# 750 W servo motor for small robot axes

## Who needs it
Builders of small robots and handling machines. Each axis needs a compact three-phase AC servo motor with a keyed shaft, an oil seal and an encoder that knows its position at switch-on. We plan 50,000 a year.

## Performance
- 750 W: 2.4 N m at 3,000 rpm; 7.2 N m peak; 6,000 rpm at most
- Existing amplifier: 200 V class, 5.2 A continuous, 15.6 A peak
- Rotor inertia up to 1.6 kg cm²
- 18 bits of absolute position a turn, sent over RS-485 on a 5 V supply; turns still counted on the amplifier's 3.6 V battery
- Shaft loads: 392 N across, at the middle of the projecting shaft, and 147 N along it
- Bearing life under those loads: 15,000 h at 3,000 rpm

## Fit
- Flange 80 mm square; pilot 70 h7, 3 mm high; four M6 bolts on a 90 mm circle, tightened from the motor's side
- Shaft 14 h6, ending 40 mm from the mounting face; key 5 x 5 x 25 mm; M5 thread in its end
- Body up to 135 mm behind the mounting face, within the flange's square except on the socket side
- Sockets, covered for transport, up to 60 mm above the shaft axis
- Power plug: three phases and earth, four M2 screws on 20.5 x 12 mm; earth connects first
- Encoder plug: two M2 screws, diagonal on 14.4 x 10 mm
- Mass up to 2.9 kg

## Environment
- IP65, except where the shaft leaves
- Oil splash at the shaft
- 40 °C air; winding within thermal class B at rated torque

## Cost
- Factory cost up to 120 dollars at the planned volume

## Design

## Fitting 2.4 N m into an 80 mm square

1. **Magnets on the rotor.** 750 W at 314 rad/s is 2.4 N m. A bore of 45 mm and a core 45 mm long need a shear of 2.4/(2π × 0.0225² × 0.045) = 17 kPa at the air gap, which surface magnets give without a fan. An induction rotor at about 10 kPa would need some 76 mm of core. The body would grow from 122 to about 153 mm, past the limit of 135.

2. **The bolt heads set the core's diameter.** The M6 bolts go in from behind, so the body's corners are relieved at R6.5 round their 10 mm heads. The relief comes to 38.75 mm from the axis. A 74 mm core leaves 1.75 mm of frame there.

3. **One coil on each of twelve teeth.** Windings that span several teeth stand about 15 mm out at each end; these stand 5.7 mm. The difference, about 19 mm, would take the body to 141 mm.

4. **A yoke that opens.** Winding through 2.2 mm slot mouths would need an empty lane in each slot for the needle. Twelve separate tooth stacks would have to be aligned into a round bore. Instead each lamination is one stamping, sheared through the yoke up to a 0.55 mm hinge. The core opens for winding, closes on a mandrel and is welded. This also serves the cost aim.

5. **36 turns of 0.85 mm wire.** The estimate is 2.6 N m at 5.2 A and 7.4 N m at 15.6 A. Four full layers hold only 32 turns, which give at most 2.6 × 3 × 32/36 = 6.9 N m at 15.6 A even without saturation, so a short fifth layer adds four. Current density is 5.2/0.567 = 9.2 A/mm². At 2.4 N m the copper loses 3 × 4.8² × 0.52 Ω × 1.4 (hot) = 50 W. Filled epoxy carries that heat to the frame.

6. **Insulation that moves with the teeth.** PET liners 0.25 mm thick cover each flank and stop 0.2 mm short of the yoke's cuts. Moulded PBT insulators cover the tooth ends. A ring-shaped board joins the coils into three phases and a star.

## Holding the core in a thin frame

7. **Extruded 6063-T6.** A die-cast sleeve with 1° of draft over 71 mm would lose 1.2 mm of a 1.75 mm wall. An extrusion needs no draft. The core is shrunk in with 0.1 mm of interference. At an estimated 6.5 MPa, the thinnest wall carries 6.5 × 37/1.75 = 137 MPa on average, against a yield of 170. Bending takes its skin past that, so this fit is not settled. A 2.5 mm pin clocks the core and backs up the fit.

8. **Die-cast brackets and four long M3 screws.** A380 castings are turned only at seats and joints, which suits the volume and the cost. At 1.5 kN a screw, the joints hold 4 × 1,500 × 0.15 × 0.04 = 36 N m, five times the peak torque.

## A light rotor that stays whole at 6,000 rpm

9. **Sixteen magnets in two rows.** Twelve slots and eight poles cog every 15°, so the rows are turned by half of that, 7.5°. Each 6.4 g magnet pulls outward with 0.0064 × 0.0202 × 628² = 51 N. Bond and a 0.2 mm glass-fibre band hold it; the band alone would carry about 14 MPa, and such tape breaks at several hundred. The gap to the core is 0.5 mm.

10. **Inertia.** Core with the shaft inside it 0.71, magnets 0.42, brass balance rings 0.15, shaft ends and bearing rings about 0.14: 1.4 kg cm².

11. **Shaft and bearings.** The 392 N acts 34.2 mm ahead of the front bearing, and the bearings are 80.8 mm apart. The front one carries 558 N, the rear one 166 N.
   - Front, 6204: (12,700/558)³ million turns, or about 65,000 h at 3,000 rpm.
   - Rear, 6202: it also takes 147 N plus 90 N from the wave washer. Its equivalent load is 0.56 × 166 + 1.7 × 237 = 496 N, which gives about 20,000 h.
   - The rear bearing is fixed, so heat does not shift the encoder disc. The front one slides.
   - In the keyway, taken as an 11 mm round, C45 sees 22 MPa in bending and 28 MPa in torsion. The 14 mm step, 16 mm behind the load, bends at 23 MPa. With a notch factor of 3 the keyway reaches 3 × √(22² + 3 × 28²) = 160 MPa, against a fatigue limit of about 280.

## Reading 262,144 positions a turn

12. **An optical disc.** A single magnet would need each turn divided 262,144 ways. A glass disc with 1,024 lines needs each line divided only 256 ways. The disc runs 0.4 mm from its grating. It has 0.3 mm of play on its hub, is centred on the turning shaft and then bonded. A ring magnet on the hub lets the board count turns on the battery.

13. **A moulded cover.** An aluminium casting would need its socket opening machined and its outside painted. PBT-GF30 leaves the mould with both done, so the cost aim decides.

## Keeping water out and current in

14. **Seals.** O-rings of 1.5 mm cord in 1.15 mm of room close both frame joints. Smaller ones lie under the sockets. Foam squeezed from 1.5 to 1 mm closes the cover. All tie and cover screws stand outside these seals. An FKM lip seal runs on a hardened 17 mm track at 5.3 m/s.

15. **Connections.** Three straight brass pins run from the wiring board into the power socket. The earth pin screws into the frame and stands 1 mm higher, so it connects first. A six-wire harness joins the encoder socket to its board, held off the disc by two guides. Soft caps cover both sockets.

## Making
- Die-cast, then turned and drilled: both brackets
- Extruded, bored and milled: frame
- Stamped: stator and rotor laminations, balance rings, bearing retainer
- Turned: shaft (seal track hardened, seats ground), encoder hub
- Moulded: insulators, power socket, encoder carrier, cover, caps
- Die-cut: slot liners, gasket
- Headed: tie screws, earth pin
- Wound: coils; cut from wire: power contacts; etched: wiring and encoder boards
- Bought: bearings, seals, wave washer, circlip, key, core pin, magnets, banding tape, potting resin, disc, grating, lamp, encoder socket and harness, threaded inserts, small screws and washers

## Assembly and service
1. Weld the core stack, open it, then insulate and wind it. Close and weld it, and solder on the wiring board.
2. Press the core pin into the frame, and shrink the core in against its shoulder. Fit earth pin and power socket, solder the contacts, and pot.
3. Press rings and lamination packs onto the shaft; bond, band and balance.
4. Fit the rear bearing and retainer in their bracket. Press this onto the shaft and add the circlip.
5. Guide the stator over the rotor. Add front bearing, wave washer, front bracket, tie screws and oil seal.
6. Build and set the encoder, plug in its harness, and close the cover. Add key and caps.

For service, four screws free the cover, and the oil seal is reached from the front.

## Check against the brief
- Rated and peak torque: to be tested; estimates are 2.6 and 7.4 N m. The peak has only 3 % in hand; if it falls short, core and magnets must grow into the 13 mm of length left, as far as back voltage and inertia, which grow with them, allow.
- 6,000 rpm on 200 V: to be tested; the estimated back voltage is 185 V.
- Inertia: met, 1.4 of 1.6 kg cm².
- 18 bits, serial link and turn counting: to be tested.
- Shaft loads: met, 160 MPa at the keyway's notch against 280.
- Bearing life: met, about 20,000 h at the rear bearing for the 15,000 asked.
- Flange, shaft and plug interfaces: met. Flange 80 mm square, pilot 70 h7 x 3 mm, M6 on 90 mm; shaft 14 h6 to 40 mm, key 5 x 5 x 25 mm, M5; plug screws on 20.5 x 12 and 14.4 x 10 mm; earth leads by 1 mm.
- Length: met, 122 mm where 135 are allowed. The body keeps within 80 mm except on the socket side.
- Height: met, 52.6 mm over the power cap, under the 60.
- Mass: met by the sum of the pieces, 2.63 kg against 2.9; to be weighed.
- IP65, and oil at the shaft: to be tested.
- Class B in 40 °C air: to be tested.
- Cost: not costed; pieces, tooling and labour must be priced at 50,000 a year against the 120 dollars. The one-piece hinged laminations, cast brackets and moulded cover serve it.

Still open:
- The skin of the frame's thinnest wall yields once during shrinking. Before release the frame needs a stronger alloy, such as 6082-T6, or less interference, worked out with bending, the grip left when warm, and the tolerances of bore and core.
- The encoder's 5 V sensor feeds a 3.3 V controller, so its output levels need checking before boards are ordered. If they are too high, a level shifter must go between.

Trade-offs I accept:
- There is no temperature sensor; the amplifier must infer heat from current, so its overload trip has to be matched to this winding.
- 24 creased liners a motor are costly handwork or tooling.
One I do not accept:
- Without current the motor holds no load, so a raised arm can drop on someone. Before release, every axis that gravity can move must have a spring-applied brake on the machine that has held the full load with the current cut. That brake is part of the machine, not of this motor, so the buyer must confirm it, which has not happened yet. Instructions, still to be written, must be packed with each motor, state this condition and warn of the falling arm.

design.py (build123d, millimetres) builds the pieces and their assembly, and ends with product, the parts list, where each made piece names the folder of its shop programs. Its other words: bodies: what moves as one, the first standing still; joins: how the copies of a body hold; joints: a tree, each at 0 in the pose drawn; flexible: thin and springy; cables: drawn only; order: each copy with the way it comes from, and how far; show: about six seconds of the product at work; stands: false if it is held, hung or bolted down; mounted: what a wall, door or bench holds; in_place: wound, tied or threaded where it sits; carries: the load of its use; yearly: how many are made in a year; spec: the ratings, loads, sizes and flows of such a product; drives: what moves each axis; tools: tool points with their payload. Part 1 of 2:

FILE: design.py
"""750 W three-phase AC servo motor with an 80 mm flange, oil seal, keyed shaft and absolute encoder.

The motor's own axes: z along the shaft, 0 at the mounting face; y up, toward the sockets; x across.
"""
import math

from build123d import *


# Body
SIDE = 80
FLAT = 25.5  # half the width of a flat, between two corner reliefs
RELIEF_R = 6.5  # the reliefs clear the heads of the mounting bolts
EDGE_R = 0.6
FLANGE_Z, FRAME_FRONT, FRAME_REAR, BRACKET_REAR, COVER_REAR = -8, -18.5, -89.5, -97.5, -122
TIE_AT, COVER_SCREW_AT = (36, 21.5), (21.5, 36)  # each stands four times, a quarter turn apart
M3_CLEAR = 3.4
LEAD_IN = 0.5
SLIP = 0.05  # play of the spigots, which covers the scatter of turning
STOCK = 0.5  # left on the die castings where they are turned
OUTER_DRAFT, INNER_DRAFT, CAST_R = 1.2, 2.5, 1

# Mounting face: pilot 70 h7, four M6 bolts on PCD 90
FLANGE_R = 6.5
PILOT_D, PILOT_H = 70, 3
BOLT_CIRCLE, BOLT_HOLE, BOLT_CHAMFER = 90, 6.6, 0.4
FRONT_FLAT = 25
PILOT_RIM, SEAL_BOSS_D, PILOT_RIB, PILOT_RIBS = 3.5, 38, 3, 4
FACE_RIM, FACE_POCKET_NEAR, FACE_POCKETS = 2, 13.5, [(25, -3.5), (19, -14.5)]  # each step's far side and floor

# Bearings, seals and their seats
FRONT_BEARING, REAR_BEARING = (20, 47, 14), (15, 35, 11)  # 6204 and 6202: bore, outside, width
BEARING_GRIP, BEARING_PLAY = 0.01, 0.01  # shaft m5, housing H6
SEAL_SHAFT, SEAL_D, SEAL_W = 17, 30, 7
SEAL_SEAT_Z, SEAL_LIP_D, WAVE_SEAT_Z = PILOT_H - SEAL_W, 26, -5
WAVE_OD, WAVE_ID, WAVE_T, WAVE_H = 46.6, 39.2, 0.6, 2.2  # 3.9 high when free; it presses with 90 N
FRONT_BEARING_Z = WAVE_SEAT_Z - WAVE_H - FRONT_BEARING[2]  # rear faces
REAR_BEARING_Z = FRAME_REAR - REAR_BEARING[2]
BEARING_NIP = 0.2  # the rear bearing stands so far out of its seat, so that the retainer bears on its outer ring
SPIGOT_L, SPIGOT_WALL, SPIGOT_LIP = 5.2, 3.2, 2  # 2.1 of plain register lie beyond the O-ring
CORD, GROOVE_W, GROOVE_DEEP, GROOVE_LAND = 1.5, 2, 1.15, 0.6  # O-rings on both spigots
FRONT_BOSS_D, FRONT_BOSS_Z, FRONT_RIB, FRONT_RIBS = 55, -21.3, 3.5, 8
TIE_L, TIE_THREAD, TIE_TAP, TIE_DRILL, TIE_SHANK = 90, 16, 11, 13, 2.7
ENCODER_FACE_Z, ENCODER_FACE_D, REAR_HOLE_D = -102.5, 68.6, 30
REAR_HUB_D, SPOKE_W, SPOKE_Z, REAR_WEB_Z, REAR_POCKET_D = 43, 6, -93, -98.5, 61
RETAINER_D, RETAINER_T, RETAINER_CIRCLE, RETAINER_ANGLE, RETAINER_BOSS_D = 58, 3, 44, 30, 7
RETAINER_SEAT_Z, COUNTERBORE_D = -98.5, 6
LUG_R, LUG_L, LUG_W, LUG_H, LUG_PLAY = 26.8, 3.6, 4, 2, 0.3  # three lugs centre and clock the retainer

# Stator: 12 teeth on a hinged yoke, which is opened out for winding
TEETH, FIRST_TOOTH = 12, 90
CORE_D, CORE_BORE, SHRINK = 74, 45, 0.1
SHEET, SHEETS, CORE_SHEETS = 0.5, 94, 90  # in the rotor's stack and in the stator's core; each is gauged to half a sheet
STACK = SHEET * SHEETS
STACK_FRONT = -27.6
STACK_REAR, STACK_MID = STACK_FRONT - STACK, STACK_FRONT - STACK / 2
CORE_L = SHEET * CORE_SHEETS  # the magnets overhang it at both ends
CORE_FRONT, CORE_REAR = STACK_MID + CORE_L / 2, STACK_MID - CORE_L / 2
REAR_BORE = 73  # the step to the core's seat stops the stack at the end that carries the wiring
TOOTH_W, SLOT_IN, SLOT_OUT, SLOT_MOUTH, SLOT_R = 6, 23.7, 31.9, 2.2, 0.7
SLOT_FLOOR = 32.4  # a flat between two coils, which keeps the yoke deep at its hinge
HINGE_R, HINGE_D, PARTING = 36.2, 0.6, 0.02  # the yoke is sheared from each slot up to a relief hole; the web behind it bends
PEG_AT, PEG_SIZE, PEG_L, PEG_PLAY = 23.3, (1.4, 0.95), 2, 0.15  # an insulator's two pegs straddle the tooth's tip, in the slot mouths
SEAM_D, CLOSING_D, SEAM_DEEP = 1.2, 3, 0.4  # notches that keep the weld seams below the shrink fit
CORE_PIN_D, CORE_PIN_L, CORE_PIN_Z, CORE_PIN_GRIP = 2.5, 4, -31, 0.02  # a pin in the frame's bottom keys the core
CORE_GROOVE_W, CORE_GROOVE_R = CORE_PIN_D + 0.1, SIDE / 2 - CORE_PIN_L - 0.15
LINER, LINER_LIP, LINER_PROUD = 0.25, 2.6, 0.5
LINERS, LINER_GAP = 2 * TEETH, 0.4  # one on each flank of a tooth; they stop short of the yoke's cuts, so that it opens and closes with them in place
BARREL_H, CHEEK_H, INNER_CHEEK, OUTER_CHEEK, LEAD_CHEEK = 1.2, 5.7, (0.95, 11.8), (1.2, 9), (2.9, 15)  # cheeks: thick, wide
FOOT_L, FOOT_W = 3.5, 4
GATE_STUB = 0.15  # what the gate leaves on an insulator's foot
WIRE, ENAMEL, WIRE_PITCH, WIRE_BEND = 0.85, 0.01, 0.9, 1.3  # the pitch leaves room for the thickest enamel; it is drawn thinner
LAYERS, ROWS, NEST = 4, 8, 0.78  # each layer lies in the grooves of the one below
TOP_ROWS = 4  # a short fifth layer, where the slot is wide, makes 36 turns
LEAD_R, LEAD_JOG, LEAD_CROSS, LEAD_NOTCH = 33.5, (1.1, 2.6), 4.9, 0.95  # both leads step out into notches of the rear cheek, the last over the top layer
WIRING_Z, WIRING_T, WIRING_D, WIRING_BORE = -80.2, 1.2, 71, 45.4
WIRING_PEG_R, WIRING_PEG_D, WIRING_PEG_HOLE = 33.8, 1.4, 1.5
LEAD_END, LEAD_HOLE = WIRING_Z - WIRING_T - 0.6, 1.1
POTTING_FRONT, POTTING_REAR, POTTING_CLEAR = -21.9, -83.7, 0.6  # the potting mould sets both faces

# Rotor: 8 poles in two rows
POLES, SKEW = 8, 7.5
ROTOR_CORE_D, ROTOR_BORE, KNURL_GRIP = 37.6, 22, 0.08
RIB_W, RIB_H = 1.2, 0.7
INTERLOCKS, INTERLOCK_D, INTERLOCK_H = 4, 2, 0.25  # the die clinches each sheet into the last
TAB_W, TAB_H, ROTOR_KEYWAY_W, ROTOR_KEYWAY_DEEP = 3.9, 1.2, 4, 1.4
MAGNET_T, MAGNET_EDGE, MAGNET_SPAN, BOND = 3, 1.8, 40.8, 0.02
MAGNET_L = STACK / 2 - 0.3
BAND_T = 0.2
RING_D, RING_T, RING_CIRCLE, RING_HOLE = 43, 3, 32.5, 3

# Shaft: 14 h6 with a key to DIN 6885 and an M5 centre hole to DIN 332
SHAFT_D, SHAFT_TIP = 14, 40
KEY_W, KEY_L, KEY_DEEP, KEY_Z, KEY_ANGLE = 5, 25, 3, 25, 52
KEYWAY_W = KEY_W - 0.02  # P9
END_THREAD, END_TAP, END_DRILL = 5, 12, 15
STUB_D, STUB_Z, SHAFT_END = 8, -103.5, -108
SHAFT_STEPS = [  # diameter, and where it ends toward the rear
    (SHAFT_D, PILOT_H + 1),
    (SEAL_SHAFT, WAVE_SEAT_Z - 1),
    (FRONT_BEARING[0] + BEARING_GRIP, FRONT_BEARING_Z),
    (26, STACK_FRONT + RING_T),
    (ROTOR_BORE + KNURL_GRIP, STACK_REAR - RING_T - 1),  # a straight knurl, drawn plain over its crests
    (19, FRAME_REAR),
    (REAR_BEARING[0] + BEARING_GRIP, STUB_Z),
    (STUB_D - 0.02, SHAFT_END),
]
CLIP_GROOVE_D, CLIP_GROOVE_W, CLIP_T = 14.3, 1.1, 1  # DIN 471
STUB_TAP, STUB_DRILL = 9, 11.5

# Power socket
POWER_X, POWER_Z = 12, -80
PLATE_L, PLATE_W, PLATE_H, PLATE_R = 28, 18, 4, 1
INSERT_PITCH, INSERT_D, INSERT_L = (20.5, 12), 3, 3
POWER_CAP = (17.2, 11, 6, 2.7, 8.5)  # length, width, height of the eaves, rise of the roof, ridge
GATE_PAD = (7, 0.3)  # on the plate's front edge
CAP_WALL, CAP_R, CAP_GRIP = 1.1, 2.5, 0.4  # the soft caps stretch over the sockets
CAP_RIM, CAP_RIM_H = 0.7, 1
SHROUD_H, SHROUD_WALL, MOUTH_FLOOR = 5, 1, 5
WINDOW_L, WINDOW_W, WINDOW_R, NECK_H, NECK_PLAY = 11.2, 3.8, 1.8, 4, 0.2
NECK_CORD, NECK_GROOVE_W, NECK_GROOVE_DEEP = 1, 1.3, 0.8  # O-rings under both sockets
POWER_SEAL = (15, 11, 2.5, (0, -0.3))  # inner edge of its groove: length, width, corner, middle
CONTACT_D, CONTACT_PITCH, CONTACT_LOW, CONTACT_TOP = 1.2, 3.7, 24.2, 47.8
CONTACT_Z = WIRING_Z - WIRING_T - CONTACT_D / 2  # U, V and W lie on pads of the wiring board
CONTACT_XS = [POWER_X + k * CONTACT_PITCH for k in (-1, 0, 1)]
EARTH_AT, EARTH_LEAD = (0, -2.2), 1  # the earth pin is screwed into the frame, and makes first and breaks last
EARTH_THREAD, EARTH_NECK, EARTH_L, EARTH_AF, EARTH_HEX_H, EARTH_RECESS = 2.5, 2.2, 4.5, 4, 1.3, (4.9, 1.5)
EARTH_RELIEF_D, EARTH_RELIEF_DEEP = 3, 1  # in the frame, for the pin's plain neck and a pitch of run-out
POWER_SCREWS, POWER_SCREW_SEAT, M2_CLEAR, WELL_D = [(-4.9, -1.8), (4.9, -1.8)], 1.3, 2.2, 4  # under the cap, inside the seal

# Encoder cover
MOULD_DRAFT = 0.6
CHANNEL_AT, CHANNEL_R = (31, 16.2), 4.5  # inner corner of the screw channels
LUG_Z, TIE_POCKET_Z, BRIDGE_Z = -102.3, -103, -105.4
PAD_H, PAD_END = 2, 8
ENCODER_X, ENCODER_Z = -12.3, -110.2
ENCODER_CAP = (21.5, 17, 5.8, 3.5, 6)
COVER_WALL, COVER_BORE, FOOT_D = 2.2, 69, 6.8
GASKET_T, GASKET_GAP, GASKET_CLEAR = 1.5, 1, 3.8  # closed-cell foam, squeezed by a third
COVER_FRONT = BRACKET_REAR - GASKET_GAP
PAD_CHANNEL_X = TIE_AT[1] - GASKET_CLEAR + 0.2
PORT_L, PORT_W, PORT_R = 7.4, 10, 2.5
PLUG_SCREWS, PLUG_TAP = [(-7.2, -5), (7.2, 5)], 3.5  # two M2 threads hold the cable's plug
SOCKET_H, SOCKET_FLOOR, SOCKET_FLANGE, SOCKET_SCREWS = 4.6, 1.5, 2.6, 14
TAPPING_L, TAPPING_PILOT, TAPPING_BOSS = 9.5, 1.7, 4.8
SOCKET_HOLE_DEEP = TAPPING_L - SOCKET_FLANGE + 0.8  # blind, so that no water passes the seal

# Encoder; heights count rearward from the rear bracket's turned face
FLOOR_T, FLOOR_HOLE, CARRIER_PILOT_H, CARRIER_PLAY = 1.5, 16, 1.5, 0.3  # the play lets it be set to the disc's track
CARRIER_D, CARRIER_WALL, ARC_SPAN, RIM_H = 48.4, 2.2, 76, 1.2
EAR_CIRCLE, EAR_ANGLE, EAR_W, EAR_HOLE, EAR_TAP, EAR_DRILL = 55, 90, 7, 2.9, 5.5, 7
BOARD_H, BOARD_D, BOARD_T, BOARD_BORE = 9.2, 46, 1.6, 14
BOARD_CIRCLE, BOARD_ANGLE, BOARD_HOLE = 40, 30, 2.4
TRACK_R, LAMP_D, LAMP_H, TURRET_WALL, TURRET_H = 14, 4.7, 3.9, 1, 5.8
LAMP_LEAD_R, LAMP_PITCH, LAMP_LEAD, LAMP_HOLE = 20, 2.54, 0.5, 0.8
GRATING_L, GRATING_W, GRATING_T, GRATING_CUT = 8, 5.2, 0.5, 1.2  # its cut corner lets it in one way only
GRATING_POCKET, GRATING_PLAY = 0.4, 0.04
DISC_H, DISC_D, DISC_BORE, DISC_T, DISC_PLAY = 6.7, 33, 14, 1, 0.3  # the play lets its track be centred on the running shaft
HUB_FLANGE_D, HUB_FLANGE_T, HUB_BORE_L, HUB_COLLAR_H = 19, 1.2, 5, 1.5
HUB_H = ENCODER_FACE_Z - STUB_Z
COUNT_MAGNET = (12, 8, 3)
HEADER_R, HEADER_ANGLE, HEADER_SIZE = 19, 210, (4.2, 10.8, 4.2)
HARNESS_D, HARNESS_H = 2.4, 5.5
HARNESS_R = (CARRIER_D + HARNESS_D) / 2
GUIDE_ANGLES, GUIDE_W, GUIDE_T, GUIDE_H = (5, -90), 6, 1.5, 9  # fingers that pinch the harness against the arcs

PAN_D, PAN_H, CROSS_L, CROSS_W, CROSS_DEEP = 5.6, 2.4, 2.8, 0.7, 1.4  # M3 pan head to ISO 7045
SPRING_WASHER_T, WASHER_T = 0.8, 0.5
LOW = (Align.CENTER, Align.CENTER, Align.MIN)
HIGH = (Align.CENTER, Align.CENTER, Align.MAX)


def polar(r, angle):
    return r * math.cos(math.radians(angle)), r * math.sin(math.radians(angle))


def turned(point, angle):
    (c, s), (x, y) = polar(1, angle), point
    return c * x - s * y, s * x + c * y


def four(point):
    return [turned(point, 90 * k) for k in range(4)]


def three(circle, angle):
    return [polar(circle / 2, angle + 120 * k) for k in range(3)]


def lean(depth, draft):
    return abs(depth) * math.tan(math.radians(draft))


def drafted(sketch, z0, z1, draft, mode=Mode.ADD):
    """Extrudes a sketch from z0 to z1 and gives its walls a draft, so that it narrows toward z1."""
    start = Plane((0, 0, z0), z_dir=(0, 0, z1 - z0))
    prisms = extrude([Pos(0, 0, z0) * face for face in sketch.faces()], amount=abs(z1 - z0), dir=start.z_dir, mode=Mode.PRIVATE)
    add([prism.draft([face for face in prism.faces() if abs(face.normal_at().Z) < 0.5], start, draft) for prism in prisms.solids()], mode=mode)


def section(points, rounds=()):
    """A half section through the axis, from (radius, z); the corners listed in rounds are filleted."""
    with BuildSketch(Plane.XZ) as half:
        Polygon(*points, align=None)
        if rounds:
            fillet([half.vertices().sort_by_distance((*points[k], 0))[0] for k in rounds], CAST_R)
    return half.sketch


def rounded(length, width, radius, at=(0, 0)):
    with BuildSketch() as shape:
        with Locations(at):
            RectangleRounded(length, width, radius)
    return shape.sketch


def disc(d, *places):
    with BuildSketch() as shape:
        with Locations(*(places or [(0, 0)])):
            Circle(d / 2)
    return shape.sketch


def corners(x, y, radius, quarters=range(4), reach=SIDE / 2 + 10):
    """What lies beyond x and y in each quarter, with a round inner corner."""
    with BuildSketch() as shape:
        with Locations([Rot(0, 0, 90 * k) for k in quarters]):
            with Locations(((x + reach) / 2, (y + reach) / 2)):
                RectangleRounded(reach - x, reach - y, radius)
    return shape.sketch


def sectors(r0, r1, count, rib, first, radius):
    """The pockets between radial ribs."""
    with BuildSketch() as shape:
        Circle(r1)
        Circle(r0, mode=Mode.SUBTRACT)
        with PolarLocations((r0 + r1) / 2, count, first):
            Rectangle(r1 - r0 + 4, rib, mode=Mode.SUBTRACT)
        fillet(shape.vertices(), radius)
    return shape.sketch


def body_outline(inset=0):
    with BuildSketch() as shape:
        Rectangle(SIDE - 2 * inset, SIDE - 2 * inset)
        add(corners(FLAT - inset, FLAT - inset, RELIEF_R + inset), mode=Mode.SUBTRACT)
        fillet([v for v in shape.vertices() if max(abs(v.X), abs(v.Y)) > SIDE / 2 - inset - 0.01], EDGE_R)
    return shape.sketch


def drilled(places, z, way, d, depth, tap_d=None, tap_depth=0):
    """Holes from z toward way (1 or -1), with a 140 degree point; a thread stands at its major diameter."""
    points = [(0, 0), *([(tap_d / 2, 0), (tap_d / 2, tap_depth), (d / 2, tap_depth)] if tap_d else [(d / 2, 0)]), (d / 2, depth), (0, depth + lean(d / 2, 20))]
    hole = revolve(section([(r, z + way * h) for r, h in points]), Axis.Z, mode=Mode.PRIVATE)
    with Locations(*places):
        add(hole, mode=Mode.SUBTRACT)


def spigot(bore, z, way):
    """Outline of a spigot with its O-ring groove, from the joint face at z to its end."""
    r, floor = (bore - SLIP) / 2, bore / 2 - GROOVE_DEEP
    steps = [(r, 0), (r, GROOVE_LAND), (floor, GROOVE_LAND), (floor, GROOVE_LAND + GROOVE_W), (r, GROOVE_LAND + GROOVE_W), (r, SPIGOT_L - LEAD_IN), (r - LEAD_IN, SPIGOT_L)]
    return [(x, z + way * h) for x, h in steps]


def floors(part, z):
    return [edge for edge in part.edges(Select.LAST) if abs(edge.bounding_box().min.Z - z) < 1e-4 and abs(edge.bounding_box().max.Z - z) < 1e-4]


# ---------------------------------------------------------------- housing
def face_pockets(near, far):
    """Eight pockets that core out the flange between the pilot and the bolts."""
    with BuildSketch() as shape:
        with Locations([Rot(0, 0, 90 * k) for k in range(4)]):
            with GridLocations(0, near + far, 1, 2):
                Rectangle(SIDE / 2 - FACE_RIM, far - near, align=(Align.MIN, Align.CENTER))
        Circle(PILOT_D / 2 + FACE_RIM, mode=Mode.SUBTRACT)
        fillet(shape.vertices(), 1.5)
    return shape.sketch


def face_cores():
    """Each pocket is shallow over the tie screw's thread and deep beside it."""
    with BuildPart() as cores:
        for far, floor in FACE_POCKETS:
            with BuildPart() as step:
                drafted(face_pockets(FACE_POCKET_NEAR, far), STOCK, floor, INNER_DRAFT)
                fillet(step.edges().group_by(Axis.Z)[0], 0.7)
    return cores.part


def front_casting():
    nose, joint, tail = PILOT_H + STOCK, FRAME_FRONT - STOCK, FRAME_FRONT - SPIGOT_L - STOCK
    pilot, spigot_r, boss = PILOT_D / 2 + STOCK, CORE_D / 2 + STOCK, FRONT_BOSS_Z - STOCK
    seal, seat, lip = SEAL_D / 2 - STOCK, FRONT_BEARING[1] / 2 - STOCK, SEAL_LIP_D / 2 - STOCK
    with BuildPart() as casting:
        drafted(rounded(SIDE, SIDE, FLANGE_R), STOCK, joint, OUTER_DRAFT)
        drafted(corners(FRONT_FLAT, FRONT_FLAT, RELIEF_R), joint, FLANGE_Z, OUTER_DRAFT, Mode.SUBTRACT)
        drafted(disc(2 * pilot + 0.3), STOCK, nose, INNER_DRAFT)
        drafted(disc(2 * spigot_r + 0.3), joint, tail, INNER_DRAFT)
        # ribbed recess in the pilot, and pockets round the bearing boss
        drafted(sectors(SEAL_BOSS_D / 2, PILOT_D / 2 - PILOT_RIM, PILOT_RIBS, PILOT_RIB, 45, 2.5), nose, STOCK, 2 * INNER_DRAFT, Mode.SUBTRACT)
        fillet(floors(casting, STOCK), CAST_R)
        add(face_cores(), mode=Mode.SUBTRACT)
        drafted(disc(BOLT_HOLE - 2 * STOCK + 0.2, *four(polar(BOLT_CIRCLE / 2, 45))), FLANGE_Z, STOCK, INNER_DRAFT, Mode.SUBTRACT)
        drafted(disc(CORE_D - 2 * (SPIGOT_LIP + STOCK)), tail, boss, INNER_DRAFT, Mode.SUBTRACT)
        drafted(sectors(FRONT_BOSS_D / 2, CORE_D / 2 - SPIGOT_WALL, FRONT_RIBS, FRONT_RIB, 0, 2.2), boss, WAVE_SEAT_Z, INNER_DRAFT, Mode.SUBTRACT)
        fillet(floors(casting, WAVE_SEAT_Z), CAST_R)
        core = [(0, nose), (seal + 0.2, nose), (seal - 0.2, SEAL_SEAT_Z + STOCK), (lip, SEAL_SEAT_Z + STOCK), (lip + 0.1, WAVE_SEAT_Z - STOCK), (seat - 0.3, WAVE_SEAT_Z - STOCK), (seat + 0.2, boss), (0, boss)]
        revolve(section(core, (2, 5)), Axis.Z, mode=Mode.SUBTRACT)
    return casting.part


def front_face_outline():
    """The turned mounting face, pilot and seal seat, from the outside in."""
    pilot, seal = (PILOT_D - 0.02) / 2, SEAL_D / 2
    return [(SIDE, 0), (pilot, 0), (pilot, PILOT_H - LEAD_IN), (pilot - LEAD_IN, PILOT_H), (seal + LEAD_IN, PILOT_H), (seal, PILOT_H - LEAD_IN), (seal, SEAL_SEAT_Z), (SEAL_LIP_D / 2, SEAL_SEAT_Z)]


def front_inner_outline():
    """The turned bearing seat, boss face, spigot and joint face, from the inside out."""
    seat, lip = (FRONT_BEARING[1] + BEARING_PLAY) / 2, CORE_D / 2 - SPIGOT_LIP
    boss = [(seat, FRONT_BOSS_Z + LEAD_IN), (seat + LEAD_IN, FRONT_BOSS_Z), (lip - LEAD_IN, FRONT_BOSS_Z), (lip, FRONT_BOSS_Z - LEAD_IN), (lip, FRAME_FRONT - SPIGOT_L)]
    return [(SEAL_LIP_D / 2, WAVE_SEAT_Z), (seat, WAVE_SEAT_Z), *boss, *spigot(CORE_D, FRAME_FRONT, -1)[::-1], (SIDE, FRAME_FRONT)]


def make_front_bracket():
    with BuildPart() as bracket:
        add(front_casting())
        revolve(section(front_face_outline() + front_inner_outline()), Axis.Z, mode=Mode.INTERSECT)
        with Locations(from_behind(FLANGE_Z)):
            with PolarLocations(BOLT_CIRCLE / 2, 4, 45):
                CounterSinkHole(BOLT_HOLE / 2, BOLT_HOLE / 2 + BOLT_CHAMFER, -FLANGE_Z, 90)
        drilled(four(TIE_AT), FRAME_FRONT, 1, 2.5, TIE_DRILL, 3, TIE_TAP)
    return bracket.part


def frame_bore_outline():
    front, rear = CORE_D / 2, REAR_BORE / 2
    return [(rear + LEAD_IN, FRAME_REAR), (rear, FRAME_REAR + LEAD_IN), (rear, CORE_REAR), (front, CORE_REAR), (front, FRAME_FRONT - LEAD_IN), (front + LEAD_IN, FRAME_FRONT)]


def make_stator_frame():
    with BuildPart() as frame:
        with BuildSketch(Plane.XY.offset(FRAME_REAR)):
            add(body_outline())
            with Locations(*four(TIE_AT)):
                Circle(M3_CLEAR / 2, mode=Mode.SUBTRACT)
        extrude(amount=FRAME_FRONT - FRAME_REAR)
        revolve(section([(0, FRAME_REAR), *frame_bore_outline(), (0, FRAME_FRONT)]), Axis.Z, mode=Mode.SUBTRACT)
        with BuildSketch(on_top(POWER_X, POWER_Z)):  # the power socket's window, and threads for its screws and the earth pin
            add(rounded(WINDOW_L, WINDOW_W, WINDOW_R, (0, POWER_Z - CONTACT_Z)))
            add(disc(2, *POWER_SCREWS))
            add(disc(EARTH_THREAD, EARTH_AT))
        extrude(amount=-SIDE / 4, mode=Mode.SUBTRACT)
        with BuildSketch(on_top(POWER_X, POWER_Z)):
            add(disc(EARTH_RELIEF_D, EARTH_AT))
        extrude(amount=-EARTH_RELIEF_DEEP, mode=Mode.SUBTRACT)
        with BuildSketch(Plane.XZ.offset(SIDE / 2)):  # for the pin that keys the core
            add(disc(CORE_PIN_D - CORE_PIN_GRIP, (0, CORE_PIN_Z)))
        extrude(amount=-CORE_PIN_L, mode=Mode.SUBTRACT)
    return frame.part


def on_top(x, z, height=0):
    """A plane on the top flat: its x runs across, its y toward the rear."""
    return Plane((x, SIDE / 2 + height, z), x_dir=(1, 0, 0), z_dir=(0, 1, 0))


def from_behind(z):
    """A plane that looks rearward, y up."""
    return Plane((0, 0, z), x_dir=(-1, 0, 0), z_dir=(0, 0, -1))


def lugs(play, length=LUG_L):
    with BuildSketch() as shape:
        with PolarLocations(LUG_R + length / 2, 3, RETAINER_ANGLE + 60):
            RectangleRounded(length + play, LUG_W + play, 1.3 + play / 2)
    return shape.sketch


def rear_casting():
    joint, land, nose, tail = FRAME_REAR + STOCK, BRACKET_REAR - STOCK, FRAME_REAR + SPIGOT_L + STOCK, ENCODER_FACE_Z - STOCK
    wall, seat, hole = REAR_BORE / 2 - SPIGOT_WALL, REAR_BEARING[1] / 2 - STOCK, REAR_HOLE_D / 2 - STOCK
    with BuildPart() as casting:
        drafted(rounded(SIDE, SIDE, EDGE_R), joint, land, OUTER_DRAFT)
        inset = FLAT - lean(joint - land, OUTER_DRAFT)
        drafted(corners(inset, inset, RELIEF_R), land, joint, OUTER_DRAFT, Mode.SUBTRACT)
        drafted(disc(REAR_BORE + 2 * STOCK + 0.3), joint, nose, INNER_DRAFT)
        drafted(disc(ENCODER_FACE_D + 2 * STOCK + 0.2), land, tail, INNER_DRAFT)
        # hub, screw bosses, six spokes and the retainer's lugs
        drafted(disc(2 * wall), nose, SPOKE_Z, INNER_DRAFT, Mode.SUBTRACT)
        fillet(floors(casting, SPOKE_Z), 0.8)
        with BuildSketch(mode=Mode.PRIVATE) as hub:
            Circle(REAR_HUB_D / 2)
            with Locations(*three(RETAINER_CIRCLE, RETAINER_ANGLE)):
                Circle(RETAINER_BOSS_D / 2)
            fillet(hub.vertices(), 1)
        drafted(hub.sketch, SPOKE_Z, joint, INNER_DRAFT)
        drafted(lugs(2 * lean(FRAME_REAR - SPOKE_Z, INNER_DRAFT)), SPOKE_Z, FRAME_REAR + LUG_H, INNER_DRAFT)
        drafted(sectors(REAR_HUB_D / 2 + 0.3, REAR_POCKET_D / 2 + 0.5, 6, SPOKE_W + 1.6, RETAINER_ANGLE, 2), SPOKE_Z, REAR_WEB_Z, INNER_DRAFT, Mode.SUBTRACT)
        fillet(floors(casting, REAR_WEB_Z), CAST_R)
        core = [(0, joint), (seat + 0.2, joint), (seat - 0.3, REAR_BEARING_Z + STOCK), (hole + 0.1, REAR_BEARING_Z + STOCK), (hole - 0.1, tail), (0, tail)]
        revolve(section(core, (2,)), Axis.Z, mode=Mode.SUBTRACT)
    return casting.part


def rear_inner_outline():
    """The turned joint face, spigot, hub face and bearing seat, from the outside in."""
    seat, nose, hub, clear = (REAR_BEARING[1] + BEARING_PLAY) / 2, FRAME_REAR + SPIGOT_L, FRAME_REAR - BEARING_NIP, LUG_R - 0.5
    return [(SIDE, FRAME_REAR), *spigot(REAR_BORE, FRAME_REAR, 1), (clear, nose), (clear, hub), (seat + LEAD_IN, hub), (seat, hub - LEAD_IN), (seat, REAR_BEARING_Z), (REAR_HOLE_D / 2, REAR_BEARING_Z)]


def rear_outer_outline():
    """The turned encoder face, the cover's pilot and the gasket's land, from the inside out."""
    hole, pilot = REAR_HOLE_D / 2, ENCODER_FACE_D / 2
    return [(hole, ENCODER_FACE_Z + 0.3), (hole + 0.3, ENCODER_FACE_Z), (pilot - LEAD_IN, ENCODER_FACE_Z), (pilot, ENCODER_FACE_Z + LEAD_IN), (pilot, BRACKET_REAR), (SIDE, BRACKET_REAR)]


def make_rear_bracket():
    with BuildPart() as bracket:
        add(rear_casting())
        revolve(section(rear_inner_outline() + rear_outer_outline()), Axis.Z, mode=Mode.INTERSECT)
        drilled(four(TIE_AT), BRACKET_REAR, 1, M3_CLEAR, FRAME_REAR - BRACKET_REAR)
        drilled(four(COVER_SCREW_AT), BRACKET_REAR, 1, 3, FRAME_REAR - BRACKET_REAR)
        drilled(three(RETAINER_CIRCLE, RETAINER_ANGLE), ENCODER_FACE_Z, 1, M3_CLEAR, FRAME_REAR - ENCODER_FACE_Z, COUNTERBORE_D, RETAINER_SEAT_Z - ENCODER_FACE_Z)
        drilled(three(EAR_CIRCLE, EAR_ANGLE), ENCODER_FACE_Z, 1, 2.05, EAR_DRILL, 2.5, EAR_TAP)
    return bracket.part


def make_bearing_retainer():
    with BuildPart() as plate:
        with BuildSketch() as flat:
            Circle(RETAINER_D / 2)
            add(lugs(LUG_PLAY, 2 * LUG_L), mode=Mode.SUBTRACT)
            fillet([v for v in flat.vertices() if math.hypot(v.X, v.Y) > RETAINER_D / 2 - 0.01 and abs(v.Y) > 1], 0.7)
            Circle(REAR_HOLE_D / 2, mode=Mode.SUBTRACT)
            with Locations(*three(RETAINER_CIRCLE, RETAINER_ANGLE)):
                Circle(3 / 2, mode=Mode.SUBTRACT)
        extrude(amount=RETAINER_T)
    return plate.part


def make_tie_screw():
    with BuildPart() as screw:
        Cylinder(PAN_D / 2, PAN_H, align=LOW)
        fillet(screw.edges().sort_by(Axis.Z)[-1], PAN_H / 2)
        Cylinder(TIE_SHANK / 2, TIE_L, align=HIGH)
        with Locations((0, 0, -TIE_L)):
            Cylinder(3 / 2, TIE_THREAD, align=LOW)
        with BuildSketch(Plane.XY.offset(PAN_H)):
            Rectangle(CROSS_L, CROSS_W)
            Rectangle(CROSS_W, CROSS_L)
        extrude(amount=-CROSS_DEEP, mode=Mode.SUBTRACT)
    return screw.part


# ---------------------------------------------------------------- stator
HALF_PITCH = 180 / TEETH


def slot_corners(inset=0):
    """One side of a slot that lies along x: lip, tooth neck, tooth root, and the end of the floor."""
    flank, near, far = TOOTH_W / 2 + inset, SLOT_IN + inset, SLOT_OUT - inset
    knee = (SLOT_FLOOR - inset - polar(far, HALF_PITCH)[0]) / polar(1, HALF_PITCH)[1]
    return [turned(p, -HALF_PITCH) for p in [(near, TOOTH_W / 2 + LINER_LIP), (near, flank), (far, flank), (far, knee)]]


def slot_outline():
    """A slot with its mouth: x, y and corner radius."""
    _, *walls = slot_corners()
    mouth = (SLOT_IN - SLOT_MOUTH / 2 * polar(1, HALF_PITCH)[1]) / polar(1, HALF_PITCH)[0]
    side = [(CORE_BORE / 2 - 1.5, -SLOT_MOUTH / 2, 0.3), (mouth, -SLOT_MOUTH / 2, 0.25), *[(*corner, SLOT_R) for corner in walls]]
    return [*side, *[(x, -y, r) for x, y, r in side[::-1]]]


def filleted(outline):
    with BuildSketch() as shape:
        Polygon(*[p[:2] for p in outline], align=None)
        for x, y, r in outline:
            if r:
                fillet(shape.vertices().sort_by_distance((x, y, 0))[0], r)
    return shape.sketch


def partings():
    """Each cut through the yoke: its angle, and the radius and size of the hole that it ends in. The first is no hinge: it opens the ring, and is welded after winding."""
    return [(HALF_PITCH + 2 * HALF_PITCH * k, *((HINGE_R, HINGE_D) if k else ((CORE_D + CLOSING_D) / 2 - SEAM_DEEP, CLOSING_D))) for k in range(TEETH)]


def seams():
    """A weld seam behind each tooth; the one opposite the first lies in the pin's groove."""
    return [polar((CORE_D + SEAM_D) / 2 - SEAM_DEEP, 2 * HALF_PITCH * k) for k in range(TEETH) if k != TEETH // 2]


def core_groove():
    """For the frame's pin, opposite the first tooth: x, y and corner radius."""
    return [(-x, side * CORE_GROOVE_W / 2, 0.25) for x, side in ((CORE_GROOVE_R, 1), (CORE_GROOVE_R, -1), (SIDE / 2 - 2.4, -1), (SIDE / 2 - 2.4, 1))]


def make_stator_lamination():
    slot, groove = filleted(slot_outline()), filleted(core_groove())
    with BuildPart() as lamination:
        with BuildSketch():
            Circle((CORE_D + SHRINK) / 2)
            Circle(CORE_BORE / 2, mode=Mode.SUBTRACT)
            with PolarLocations(0, TEETH, HALF_PITCH):
                add(slot, mode=Mode.SUBTRACT)
            add(disc(SEAM_D, *seams()), mode=Mode.SUBTRACT)
            add(groove, mode=Mode.SUBTRACT)
            for angle, reach, hole in partings():
                with Locations(Rot(0, 0, angle) * Pos(reach, 0)):
                    Circle(hole / 2, mode=Mode.SUBTRACT)
                    Rectangle(reach - SLOT_OUT, PARTING, align=(Align.MAX, Align.CENTER), mode=Mode.SUBTRACT)  # a sheared cut has no width
        extrude(amount=SHEET)
    return lamination.part


def liner_section():
    def side(inset):
        lip, *walls = slot_corners(inset)
        return [(*lip, 0), *[(*corner, SLOT_R - inset) for corner in walls], (SLOT_FLOOR - inset, -LINER_GAP / 2, 0)]

    return filleted(side(0) + side(LINER)[::-1])


def make_slot_liner():
    with BuildPart() as liner:
        extrude(liner_section(), amount=CORE_L / 2 + LINER_PROUD, both=True)
    return liner.part


def cheeks(outer=OUTER_CHEEK):
    """The two cheeks of an insulator: length along the tooth, width, and middle."""
    return [(*INNER_CHEEK, SLOT_IN - INNER_CHEEK[0] / 2), (*outer, SLOT_OUT + outer[0] / 2)]


def pegs():
    off = (SLOT_MOUTH - PEG_PLAY - PEG_SIZE[1]) / 2
    with BuildSketch() as shape:
        with Locations([Rot(0, 0, side * HALF_PITCH) * Pos(PEG_AT, -side * off) for side in (-1, 1)]):
            RectangleRounded(*PEG_SIZE, 0.3)
    return shape.sketch


def insulator(outer, height):
    with BuildPart() as body:
        with Locations(((SLOT_IN + SLOT_OUT) / 2, 0)):
            Box(SLOT_OUT - SLOT_IN + 1, TOOTH_W, BARREL_H, align=LOW)
        fillet(body.edges().filter_by(Axis.X).group_by(Axis.Z)[-1], WIRE_BEND - WIRE / 2 - LINER)
        for (length, width, middle), top in zip(cheeks(outer), (CHEEK_H, height)):
            drafted(rounded(length, width, 0.3, (middle, 0)), 0, top, MOULD_DRAFT)
        drafted(rounded(FOOT_L - 0.4, FOOT_W, 0.5, (SLOT_OUT + FOOT_L / 2 + 0.2, 0)), 0, BARREL_H, MOULD_DRAFT)
        for end in (BARREL_H, -PEG_L):
            drafted(pegs(), 0, end, MOULD_DRAFT)
        chamfer(body.edges().group_by(Axis.Z)[0], 0.2)
    return body.part


def make_front_insulator():
    return insulator(OUTER_CHEEK, CHEEK_H)


def make_rear_insulator():
    """Its outer cheek holds both leads upright, and carries the wiring board on a peg."""
    top = CORE_REAR - WIRING_Z
    with BuildPart() as body:
        add(insulator(LEAD_CHEEK, top))
        for x, y in lead_ends():
            drafted(rounded(x - SLOT_OUT + 2 * LEAD_NOTCH + 0.1, LEAD_NOTCH + 0.1, LEAD_NOTCH / 2, ((x + SLOT_OUT - LEAD_NOTCH) / 2, -y)), top, LINER_PROUD, MOULD_DRAFT, Mode.SUBTRACT)
        with Locations((WIRING_PEG_R, 0, top)):
            Cylinder(WIRING_PEG_D / 2, WIRING_T - 0.2, align=LOW)
        chamfer(body.edges().sort_by(Axis.Z)[-1], 0.3)
    return body.part


def coil_corners():
    """The wire's way round a tooth that lies along x, from lead to lead: each corner, its bend radius, and its step along x.

    It moves on by a quarter of a row in each corner, and climbs to the next layer across the rear end.
    The short top layer follows the grooves below it round the front end, and steps inward across the rear one.
    """
    x, way = SLOT_OUT - LINER - WIRE_PITCH + WIRE / 2, []

    def corner(layer, side, end, level):
        y, z = TOOTH_W / 2 + LINER + WIRE_PITCH / 2 + layer * NEST, CORE_L / 2 + BARREL_H + (level + 0.5) * WIRE_PITCH
        return Vector(x, side * y, end * z), WIRE_BEND + level * NEST, WIRE_PITCH / 4 * (1 if layer % 2 else -1)

    def top_corner(side, end, rows):
        at, radius, _ = corner(LAYERS, side, end, LAYERS)
        return at, radius - NEST / 2, rows * WIRE_PITCH

    def lead(*bends):  # x, y and height over the core; from the last it runs straight to the board
        return [*[(Vector(*at, -CORE_L / 2 - height), WIRE_BEND, 0) for *at, height in bends], (Vector(*bends[-1][:2], LEAD_END - STACK_MID), 0, 0)]

    for turn in range(LAYERS * ROWS):
        layer, following = turn // ROWS, (turn + 1) // ROWS
        between = (layer + following) / 2
        way += [corner(layer, 1, 1, layer), corner(layer, -1, 1, layer), corner(layer, -1, -1, between), corner(following, 1, -1, between)]
    first, last = way[0][0].Y, way[-2][0].Y
    top_turn = [top_corner(1, -1, -5 / 4), top_corner(1, 1, 1 / 4), top_corner(-1, 1, 1 / 4), corner(LAYERS, -1, -1, LAYERS)]
    way = way[:-1] + (TOP_ROWS * top_turn)[:-1]
    moved = sum(step for *_, step in way)
    start = lead((x, first, LEAD_JOG[0]), (LEAD_R, first, LEAD_JOG[1]))
    finish = lead((x, way[-1][0].Y, LEAD_JOG[1]), (x, last, LEAD_CROSS), (LEAD_R - moved, last, LEAD_CROSS))
    return [*start[::-1], *way, *finish]


def bent_wire(way, d):
    """A round wire through corners, each with its bend radius and its step along x."""
    with BuildPart() as wire:
        with BuildLine() as path:
            end, moved = way[0][0], Vector()
            for (before, *_), (at, radius, step), (after, *_) in zip(way, way[1:], way[2:]):
                come, go = (at - before).normalized(), (after - at).normalized()
                cut = lean(radius, come.get_angle(go) / 2)
                start = at + moved - come * cut
                Line(end, start)
                moved += Vector(step, 0, 0)
                end = at + moved + go * cut
                axis = (end - start).cross(go - come).normalized()  # a corner with a step is a helix, drawn as a leaning arc
                TangentArc(start, end, tangent=come - axis * come.dot(axis))
            Line(end, way[-1][0] + moved)
        with BuildSketch(Plane(way[0][0], z_dir=way[1][0] - way[0][0])):
            Circle(d / 2)
        sweep(path=path.wire())
    return wire.part


def make_coil():
    return bent_wire(coil_corners(), WIRE + 2 * ENAMEL)


def tooth_angles():
    return [FIRST_TOOTH - 2 * HALF_PITCH * k for k in range(TEETH)]


def lead_ends():
    """Where a coil's first and last lead stand, on a tooth that lies along x."""
    way = coil_corners()
    return [(LEAD_R, end.Y) for end in (way[0][0], way[-1][0])]


def lead_places():
    return [[turned(end, angle) for end in lead_ends()] for angle in tooth_angles()]


def make_wiring_board():
    with BuildPart() as board:
        with BuildSketch():
            Circle(WIRING_D / 2)
            Circle(WIRING_BORE / 2, mode=Mode.SUBTRACT)
            with Locations(*[(-x, y) for x, y in sum(lead_places(), [])]):  # its top looks rearward
                Circle(LEAD_HOLE / 2, mode=Mode.SUBTRACT)
            with PolarLocations(WIRING_PEG_R, TEETH, FIRST_TOOTH):
                Circle(WIRING_PEG_HOLE / 2, mode=Mode.SUBTRACT)
        extrude(amount=WIRING_T)
    return board.part


def make_potting():
    ends, coil_w = CORE_L / 2 + LINER_PROUD, TOOTH_W + 2 * (LINER + WIRE_PITCH + (LAYERS - 1) * NEST)
    with BuildPart() as wound_tooth:  # the room of a coil and its insulators
        for length, width, middle in cheeks():
            with Locations((middle, 0, STACK_MID)):
                Box(length, width, CORE_L + 2 * CHEEK_H)
        with Locations((SLOT_OUT + LEAD_CHEEK[0] / 2, 0, WIRING_Z)):
            Box(*LEAD_CHEEK, CORE_REAR - WIRING_Z, align=LOW)
        with Locations(((SLOT_IN + SLOT_OUT) / 2, 0, STACK_MID)):
            Box(SLOT_OUT - SLOT_IN, coil_w, CORE_L + 2 * CHEEK_H)
        with Locations((SLOT_OUT, 0, STACK_MID)):
            Box(2 * LINER + (TOP_ROWS + 1) * WIRE_PITCH, coil_w + 2 * NEST, CORE_L + 2 * CHEEK_H, align=(Align.MAX, Align.CENTER, Align.CENTER))
        extrude(Pos(0, 0, STACK_MID) * pegs(), amount=CORE_L / 2 + BARREL_H, both=True)
        with Locations((SLOT_OUT + FOOT_L / 2, 0, STACK_MID)):
            Box(FOOT_L + 2 * GATE_STUB, FOOT_W, CORE_L + 2 * BARREL_H)
    with BuildPart() as resin:
        bore, lip, step = WIRING_BORE / 2, CORE_D / 2 - SPIGOT_LIP - POTTING_CLEAR, FRAME_FRONT - SPIGOT_L - POTTING_CLEAR
        revolve(section([(bore, POTTING_FRONT), (lip, POTTING_FRONT), (lip, step), (CORE_D / 2, step), (CORE_D / 2, STACK_MID + ends), (bore, STACK_MID + ends)]), Axis.Z)
        revolve(section([(bore, STACK_MID - ends), (REAR_BORE / 2, STACK_MID - ends), (REAR_BORE / 2, POTTING_REAR), (bore, POTTING_REAR)]), Axis.Z)
        with BuildSketch(Plane.XY.offset(STACK_MID)):  # what runs into the slots
            RegularPolygon(SLOT_OUT - 2 * LINER, TEETH, major_radius=False, rotation=FIRST_TOOTH + HALF_PITCH)
            RegularPolygon(SLOT_FLOOR - LINER, TEETH, major_radius=False, rotation=FIRST_TOOTH, mode=Mode.INTERSECT)
            RegularPolygon(SLOT_IN + LINER + 0.05, TEETH, major_radius=False, rotation=FIRST_TOOTH + HALF_PITCH, mode=Mode.SUBTRACT)
        extrude(amount=ends, both=True)
        with BuildSketch(on_top(POWER_X, CONTACT_Z, -NECK_H)):  # what fills the window up to the socket's neck
            RectangleRounded(WINDOW_L - NECK_PLAY, WINDOW_W - NECK_PLAY, WINDOW_R - NECK_PLAY / 2)
        extrude(amount=-SIDE / 12)
        with PolarLocations(0, TEETH, FIRST_TOOTH):
            add(wound_tooth.part, mode=Mode.SUBTRACT)
        with Locations((0, 0, WIRING_Z)):
            Cylinder(WIRING_D / 2, WIRING_T, align=HIGH, mode=Mode.SUBTRACT)
        with Locations(*[(x, y, LEAD_END) for x, y in sum(lead_places(), [])]):
            Cylinder(LEAD_HOLE / 2, WIRING_T, align=LOW, mode=Mode.SUBTRACT)
        with Locations(*[(x, CONTACT_LOW, CONTACT_Z) for x in CONTACT_XS]):
            Box(CONTACT_D, SIDE / 4, CONTACT_D, align=(Align.CENTER, Align.MIN, Align.CENTER), mode=Mode.SUBTRACT)
    return resin.part


# ---------------------------------------------------------------- rotor
def shaft_outline():
    """From the tip to the rear end; every step has a lead-in on its outer corner."""
    points, front = [], SHAFT_TIP
    largest = max(range(len(SHAFT_STEPS)), key=lambda k: SHAFT_STEPS[k][0])
    for k, (d, rear) in enumerate(SHAFT_STEPS):
        r = d / 2
        points += [(r - LEAD_IN, front), (r, front - LEAD_IN)] if k <= largest else [(r, front)]
        points += [(r, rear + LEAD_IN), (r - LEAD_IN, rear)] if k >= largest else [(r, rear)]
        front = rear
    return points


def rotor_keyway():
    """The middles of its round ends."""
    return STACK_FRONT + 0.3, SHAFT_STEPS[4][1] - 0.5

def make_shaft():
    with BuildPart() as shaft:
        revolve(section([(0, SHAFT_TIP), *shaft_outline(), (0, SHAFT_END)]), Axis.Z)
        with Locations((0, 0, REAR_BEARING_Z)):
            Cylinder(REAR_BEARING[0], CLIP_GROOVE_W, align=HIGH, mode=Mode.SUBTRACT)
            Cylinder(CLIP_GROOVE_D / 2, CLIP_GROOVE_W, align=HIGH)
        with BuildSketch(Plane.YZ.offset(SHAFT_D / 2 - KEY_DEEP)):
            with Locations((0, KEY_Z)):
                SlotOverall(KEY_L, KEYWAY_W, rotation=90)
        extrude(amount=KEY_DEEP + 1, mode=Mode.SUBTRACT)
        with BuildSketch(Plane.YZ.offset(ROTOR_BORE / 2 - ROTOR_KEYWAY_DEEP)):  # it clocks both packs, and is open toward the rear
            with Locations((0, sum(rotor_keyway()) / 2)):
                SlotCenterToCenter(rotor_keyway()[0] - rotor_keyway()[1], ROTOR_KEYWAY_W, rotation=90)
        extrude(amount=ROTOR_KEYWAY_DEEP + 1, mode=Mode.SUBTRACT)
        drilled([(0, 0)], SHAFT_TIP, -1, 4.2, END_DRILL, END_THREAD, END_TAP)
        drilled([(0, 0)], SHAFT_END, 1, 2.5, STUB_DRILL, 3, STUB_TAP)
        for z, way, d in ((SHAFT_TIP, -1, END_THREAD + 1.5), (SHAFT_END, 1, 4)):  # 60 degree centres
            revolve(section([(0, z), (d / 2, z), (0, z + way * lean(d / 2, 60))]), Axis.Z, mode=Mode.SUBTRACT)
    return shaft.part


def interlocks():
    """They lie on the balance rings' holes, which take the pegs of each pack's last sheet."""
    return [polar(RING_CIRCLE / 2, 360 / INTERLOCKS * (k + 0.5)) for k in range(INTERLOCKS)]


def rotor_sheet():
    """The ribs stand half the skew off the tab, so the rear pack is the front one turned over."""
    with BuildSketch() as bore:
        Circle(ROTOR_BORE / 2)
        with Locations((ROTOR_BORE / 2, 0)):
            Rectangle(2 * TAB_H, TAB_W, mode=Mode.SUBTRACT)
        fillet([v for v in bore.vertices() if v.X < ROTOR_BORE / 2 - TAB_H + 0.01 and v.X > 0], 0.25)
    with BuildSketch() as sheet:
        Circle(ROTOR_CORE_D / 2)
        with PolarLocations(ROTOR_CORE_D / 2, POLES, 180 / POLES + row_angle(0)):  # ribs that space the magnets
            RectangleRounded(2 * RIB_H, RIB_W, 0.25)
        add(bore.sketch, mode=Mode.SUBTRACT)
    return sheet.sketch


def row_angle(row):
    return (row - 0.5) * SKEW


def make_rotor_lamination():
    with BuildPart() as lamination:
        extrude(rotor_sheet(), amount=SHEET)
        with Locations(*interlocks()):
            Cylinder(INTERLOCK_D / 2, SHEET + INTERLOCK_H, align=LOW)
            Cylinder(INTERLOCK_D / 2, INTERLOCK_H, align=LOW, mode=Mode.SUBTRACT)
    return lamination.part


def make_magnet():
    seat, half = ROTOR_CORE_D / 2 + BOND, MAGNET_SPAN / 2
    with BuildPart() as magnet:
        with BuildSketch():
            with BuildLine():
                ThreePointArc(polar(seat, -half), (seat, 0), polar(seat, half))
                Line(polar(seat, half), polar(seat + MAGNET_EDGE, half))
                ThreePointArc(polar(seat + MAGNET_EDGE, half), (ROTOR_CORE_D / 2 + MAGNET_T, 0), polar(seat + MAGNET_EDGE, -half))
                Line(polar(seat + MAGNET_EDGE, -half), polar(seat, -half))
            make_face()
        extrude(amount=MAGNET_L)
    return magnet.part


def ring(outside, bore, height):
    with BuildPart() as part:
        with BuildSketch():
            Circle(outside / 2)
            if bore:
                Circle(bore / 2, mode=Mode.SUBTRACT)
        extrude(amount=height)
    return part.part


def make_magnet_band():
    return ring(ROTOR_CORE_D + 2 * MAGNET_T + 2 * BAND_T, ROTOR_CORE_D + 2 * MAGNET_T, STACK)


def make_balance_ring():
    with BuildPart() as part:
        add(ring(RING_D, ROTOR_BORE, RING_T))
        with PolarLocations(RING_CIRCLE / 2, POLES):  # these take the balancing putty
            Hole(RING_HOLE / 2)
    return part.part


# ---------------------------------------------------------------- sockets and caps
def beyond(outline, by):
    """A rounded rectangle (length, width, corner, middle), grown all round."""
    length, width, radius, at = outline
    return rounded(length + 2 * by, width + 2 * by, radius + by, at)


def seal_groove(outline):
    drafted(beyond(outline, NECK_GROOVE_W), 0, NECK_GROOVE_DEEP, 1, Mode.SUBTRACT)
    drafted(beyond(outline, 0), NECK_GROOVE_DEEP, 0, 1)


def contact_holes():
    return [(x - POWER_X, POWER_Z - CONTACT_Z) for x in CONTACT_XS]


def make_power_socket():
    length, width = (size - 2 * CAP_WALL + CAP_GRIP for size in POWER_CAP[:2])
    top = PLATE_H + SHROUD_H
    with BuildPart() as socket:
        drafted(rounded(PLATE_L, PLATE_W, PLATE_R), 0, PLATE_H, 1)
        fillet(socket.edges().group_by(Axis.Z)[-1], 0.5)
        drafted(rounded(GATE_PAD[0], 2, 0.3, (0, 1 - PLATE_W / 2 - GATE_PAD[1])), 0, PLATE_H - 0.2, 1)
        with Locations((0, 0, PLATE_H)):
            with GridLocations(*INSERT_PITCH, 2, 2):
                Cylinder(INSERT_D / 2, INSERT_L, align=HIGH, mode=Mode.SUBTRACT)
        # shroud, screw wells, seal groove, neck and contact holes; the earth pin's place keys the plug
        drafted(rounded(length, width, CAP_R - CAP_WALL), PLATE_H, top, MOULD_DRAFT)
        drafted(rounded(length - 2 * SHROUD_WALL, width - 2 * SHROUD_WALL, 0.5), top, MOUTH_FLOOR, MOULD_DRAFT, Mode.SUBTRACT)
        drafted(disc(WELL_D + 2 * lean(top - POWER_SCREW_SEAT, MOULD_DRAFT), *POWER_SCREWS), top, POWER_SCREW_SEAT, MOULD_DRAFT, Mode.SUBTRACT)
        seal_groove(POWER_SEAL)
        drafted(beyond((WINDOW_L, WINDOW_W, WINDOW_R, contact_holes()[1]), -NECK_PLAY / 2), 0, -NECK_H, MOULD_DRAFT)
        drafted(disc(EARTH_RECESS[0], EARTH_AT), 0, EARTH_RECESS[1], 1, Mode.SUBTRACT)
        with BuildSketch(Plane.XY.offset(-NECK_H)):
            add(disc(CONTACT_D + 2 * BOND, *contact_holes()))
        extrude(amount=NECK_H + MOUTH_FLOOR, mode=Mode.SUBTRACT)
        with BuildSketch():
            add(disc(CONTACT_D + 0.2, EARTH_AT))
            add(disc(M2_CLEAR, *POWER_SCREWS))
        extrude(amount=MOUTH_FLOOR, mode=Mode.SUBTRACT)
    return socket.part


def make_power_contact():
    with BuildPart() as contact:
        Cylinder(CONTACT_D / 2, CONTACT_TOP - CONTACT_LOW, align=LOW)
        chamfer(contact.edges().filter_by(GeomType.CIRCLE), 0.3)
    return contact.part


def earth_pin_outline():
    """From the thread's end to the tip, with a round collar over the hexagon's corners."""
    thread, neck, pin, collar, tip = EARTH_THREAD / 2, EARTH_NECK / 2, CONTACT_D / 2, EARTH_AF / 3**0.5, CONTACT_TOP + EARTH_LEAD - SIDE / 2
    return [(0, -EARTH_L), (thread, -EARTH_L), (thread, -0.5), (neck, -0.5), (neck, 0), (collar, 0), (collar, EARTH_HEX_H), (pin, EARTH_HEX_H), (pin, tip - 0.3), (pin - 0.3, tip), (0, tip)]


def make_earth_pin():
    with BuildPart() as pin:
        revolve(section(earth_pin_outline()), Axis.Z)
        with BuildSketch():
            Circle(EARTH_AF)
            RegularPolygon(EARTH_AF / 2, 6, major_radius=False, mode=Mode.SUBTRACT)
        extrude(amount=EARTH_HEX_H, mode=Mode.SUBTRACT)
    return pin.part


def hipped(length, width, eaves, rise, ridge, radius, blend):
    """A block with round corners under a hipped roof."""
    with BuildPart() as block:
        for plane, half, top in ((Plane.XZ, length / 2, ridge / 2), (Plane.YZ, width / 2, 0)):
            with BuildSketch(plane):
                foot = eaves - rise / (half - top)
                Polygon((-half - 1, 0), (half + 1, 0), (half + 1, foot), *([(top, eaves + rise), (-top, eaves + rise)] if top else [(0, eaves + rise)]), (-half - 1, foot), align=None)
            extrude(amount=length, both=True, mode=Mode.ADD if top else Mode.INTERSECT)
        drafted(rounded(length, width, radius), 0, eaves + rise + 1, MOULD_DRAFT, Mode.INTERSECT)
        if blend:
            roof = [face for face in block.faces() if face.normal_at().Z > 0.3]
            fillet([edge for face in roof for edge in face.edges()], blend)
    return block.part


def cap(length, width, eaves, rise, ridge):
    with BuildPart() as part:
        drafted(beyond((length, width, CAP_R, (0, 0)), CAP_RIM), 0, CAP_RIM_H, MOULD_DRAFT)
        fillet(part.edges().group_by(Axis.Z)[-1], 0.5)
        add(hipped(length, width, eaves, rise, ridge, CAP_R, 0.8))
        add(hipped(length - 2 * CAP_WALL, width - 2 * CAP_WALL, eaves - 0.8, rise - 0.5, ridge, CAP_R - CAP_WALL, 0), mode=Mode.SUBTRACT)
    return part.part


def make_power_cap():
    return cap(*POWER_CAP)


def make_encoder_cap():
    return cap(*ENCODER_CAP)


def encoder_neck():
    return PORT_L - NECK_PLAY, PORT_W - NECK_PLAY, PORT_R - NECK_PLAY / 2, (0, 0)


def make_encoder_socket():
    length, width = (size - 2 * CAP_WALL + CAP_GRIP for size in ENCODER_CAP[:2])
    with BuildPart() as socket:
        drafted(rounded(length, width, CAP_R - CAP_WALL), 0, SOCKET_H, MOULD_DRAFT)
        seal_groove(encoder_neck())
        drafted(beyond(encoder_neck(), 0), 0, -PAD_H - COVER_WALL, MOULD_DRAFT)
        drafted(rounded(PORT_L + 0.4, PORT_W, 1), SOCKET_H, SOCKET_FLOOR, MOULD_DRAFT, Mode.SUBTRACT)
        with Locations((0, 0, SOCKET_FLOOR)):
            with GridLocations(2.2, 2.2, 3, 3):
                Cylinder(0.3, SOCKET_H - SOCKET_FLOOR - 0.4, align=LOW)
            with Locations((0, PORT_W / 2)):
                Box(1.2, 2, SOCKET_H - SOCKET_FLOOR, align=LOW)  # key
        with Locations((0, 0, SOCKET_H)):
            with GridLocations(SOCKET_SCREWS, 0, 2, 1):
                CounterBoreHole(1.2, 2.2, SOCKET_H - SOCKET_FLANGE)
            with Locations(*PLUG_SCREWS):  # in moulded-in brass nuts, which are not drawn apart
                Hole(1, PLUG_TAP)
    return socket.part


# ---------------------------------------------------------------- encoder cover
UNDER_PAD = 1  # the quarter whose tie screw lies under the socket's pad


def cover_outside():
    top, (x, y) = SIDE / 2 + PAD_H, CHANNEL_AT
    inset = FLAT - lean(COVER_FRONT - COVER_REAR, MOULD_DRAFT)
    with BuildPart() as cover:
        with BuildSketch(mode=Mode.PRIVATE) as outline:
            Rectangle(SIDE, SIDE)
            with Locations((PAD_END, top)):
                Rectangle(SIDE / 2, 2 * PAD_H, align=Align.MAX)
        drafted(outline.sketch, COVER_FRONT, COVER_REAR, MOULD_DRAFT)
        drafted(corners(inset, inset, RELIEF_R), COVER_REAR, COVER_FRONT, MOULD_DRAFT, Mode.SUBTRACT)
        fillet(cover.faces().sort_by(Axis.Z)[0].edges(), 0.4)
        drafted(corners(y, x, CHANNEL_R), COVER_REAR, LUG_Z, MOULD_DRAFT, Mode.SUBTRACT)
        drafted(corners(x, y, CHANNEL_R, [k for k in range(4) if k != UNDER_PAD]), COVER_REAR, BRIDGE_Z, MOULD_DRAFT, Mode.SUBTRACT)
        drafted(under_pad(PAD_CHANNEL_X, SIDE / 2 - COVER_WALL), COVER_REAR, ENCODER_Z - TAPPING_BOSS / 2, MOULD_DRAFT, Mode.SUBTRACT)
        drafted(under_pad(SOCKET_SCREWS / 2 + TAPPING_BOSS / 2 - ENCODER_X, SIDE / 2 - COVER_WALL), COVER_REAR, BRIDGE_Z, MOULD_DRAFT, Mode.SUBTRACT)  # leaves a boss for the socket's outer screw
    return cover.part


def under_pad(near, roof):
    """A channel under the socket's pad."""
    low = CHANNEL_AT[0] + 0.6
    return rounded(SIDE / 4, roof - low, 1.5, (-near - SIDE / 8, (roof + low) / 2))


def cover_room():
    """The hollow, whose four arcs centre the cover on the rear bracket."""
    reach, half = SIDE / 2 - COVER_WALL, CHANNEL_AT[1] - COVER_WALL
    with BuildSketch() as room:
        Circle(COVER_BORE / 2)
        Rectangle(2 * reach, 2 * half)
        Rectangle(2 * half, 2 * reach)
        with Locations((ENCODER_X - PORT_L / 2, reach)):
            Rectangle(PORT_L, SIDE / 4, align=(Align.MIN, Align.MAX))
        fillet(room.vertices(), 1)
    return room.sketch


def cover_port():
    """The socket's opening and its two blind screw holes."""
    with BuildPart() as port:
        with BuildSketch(on_top(ENCODER_X, ENCODER_Z, PAD_H)):
            RectangleRounded(PORT_L, PORT_W, PORT_R)
        extrude(amount=-PAD_H - COVER_WALL - 1)
        with BuildSketch(on_top(ENCODER_X, ENCODER_Z, PAD_H)):
            with GridLocations(SOCKET_SCREWS, 0, 2, 1):
                Circle(TAPPING_PILOT / 2)
        extrude(amount=-SOCKET_HOLE_DEEP)
    return port.part
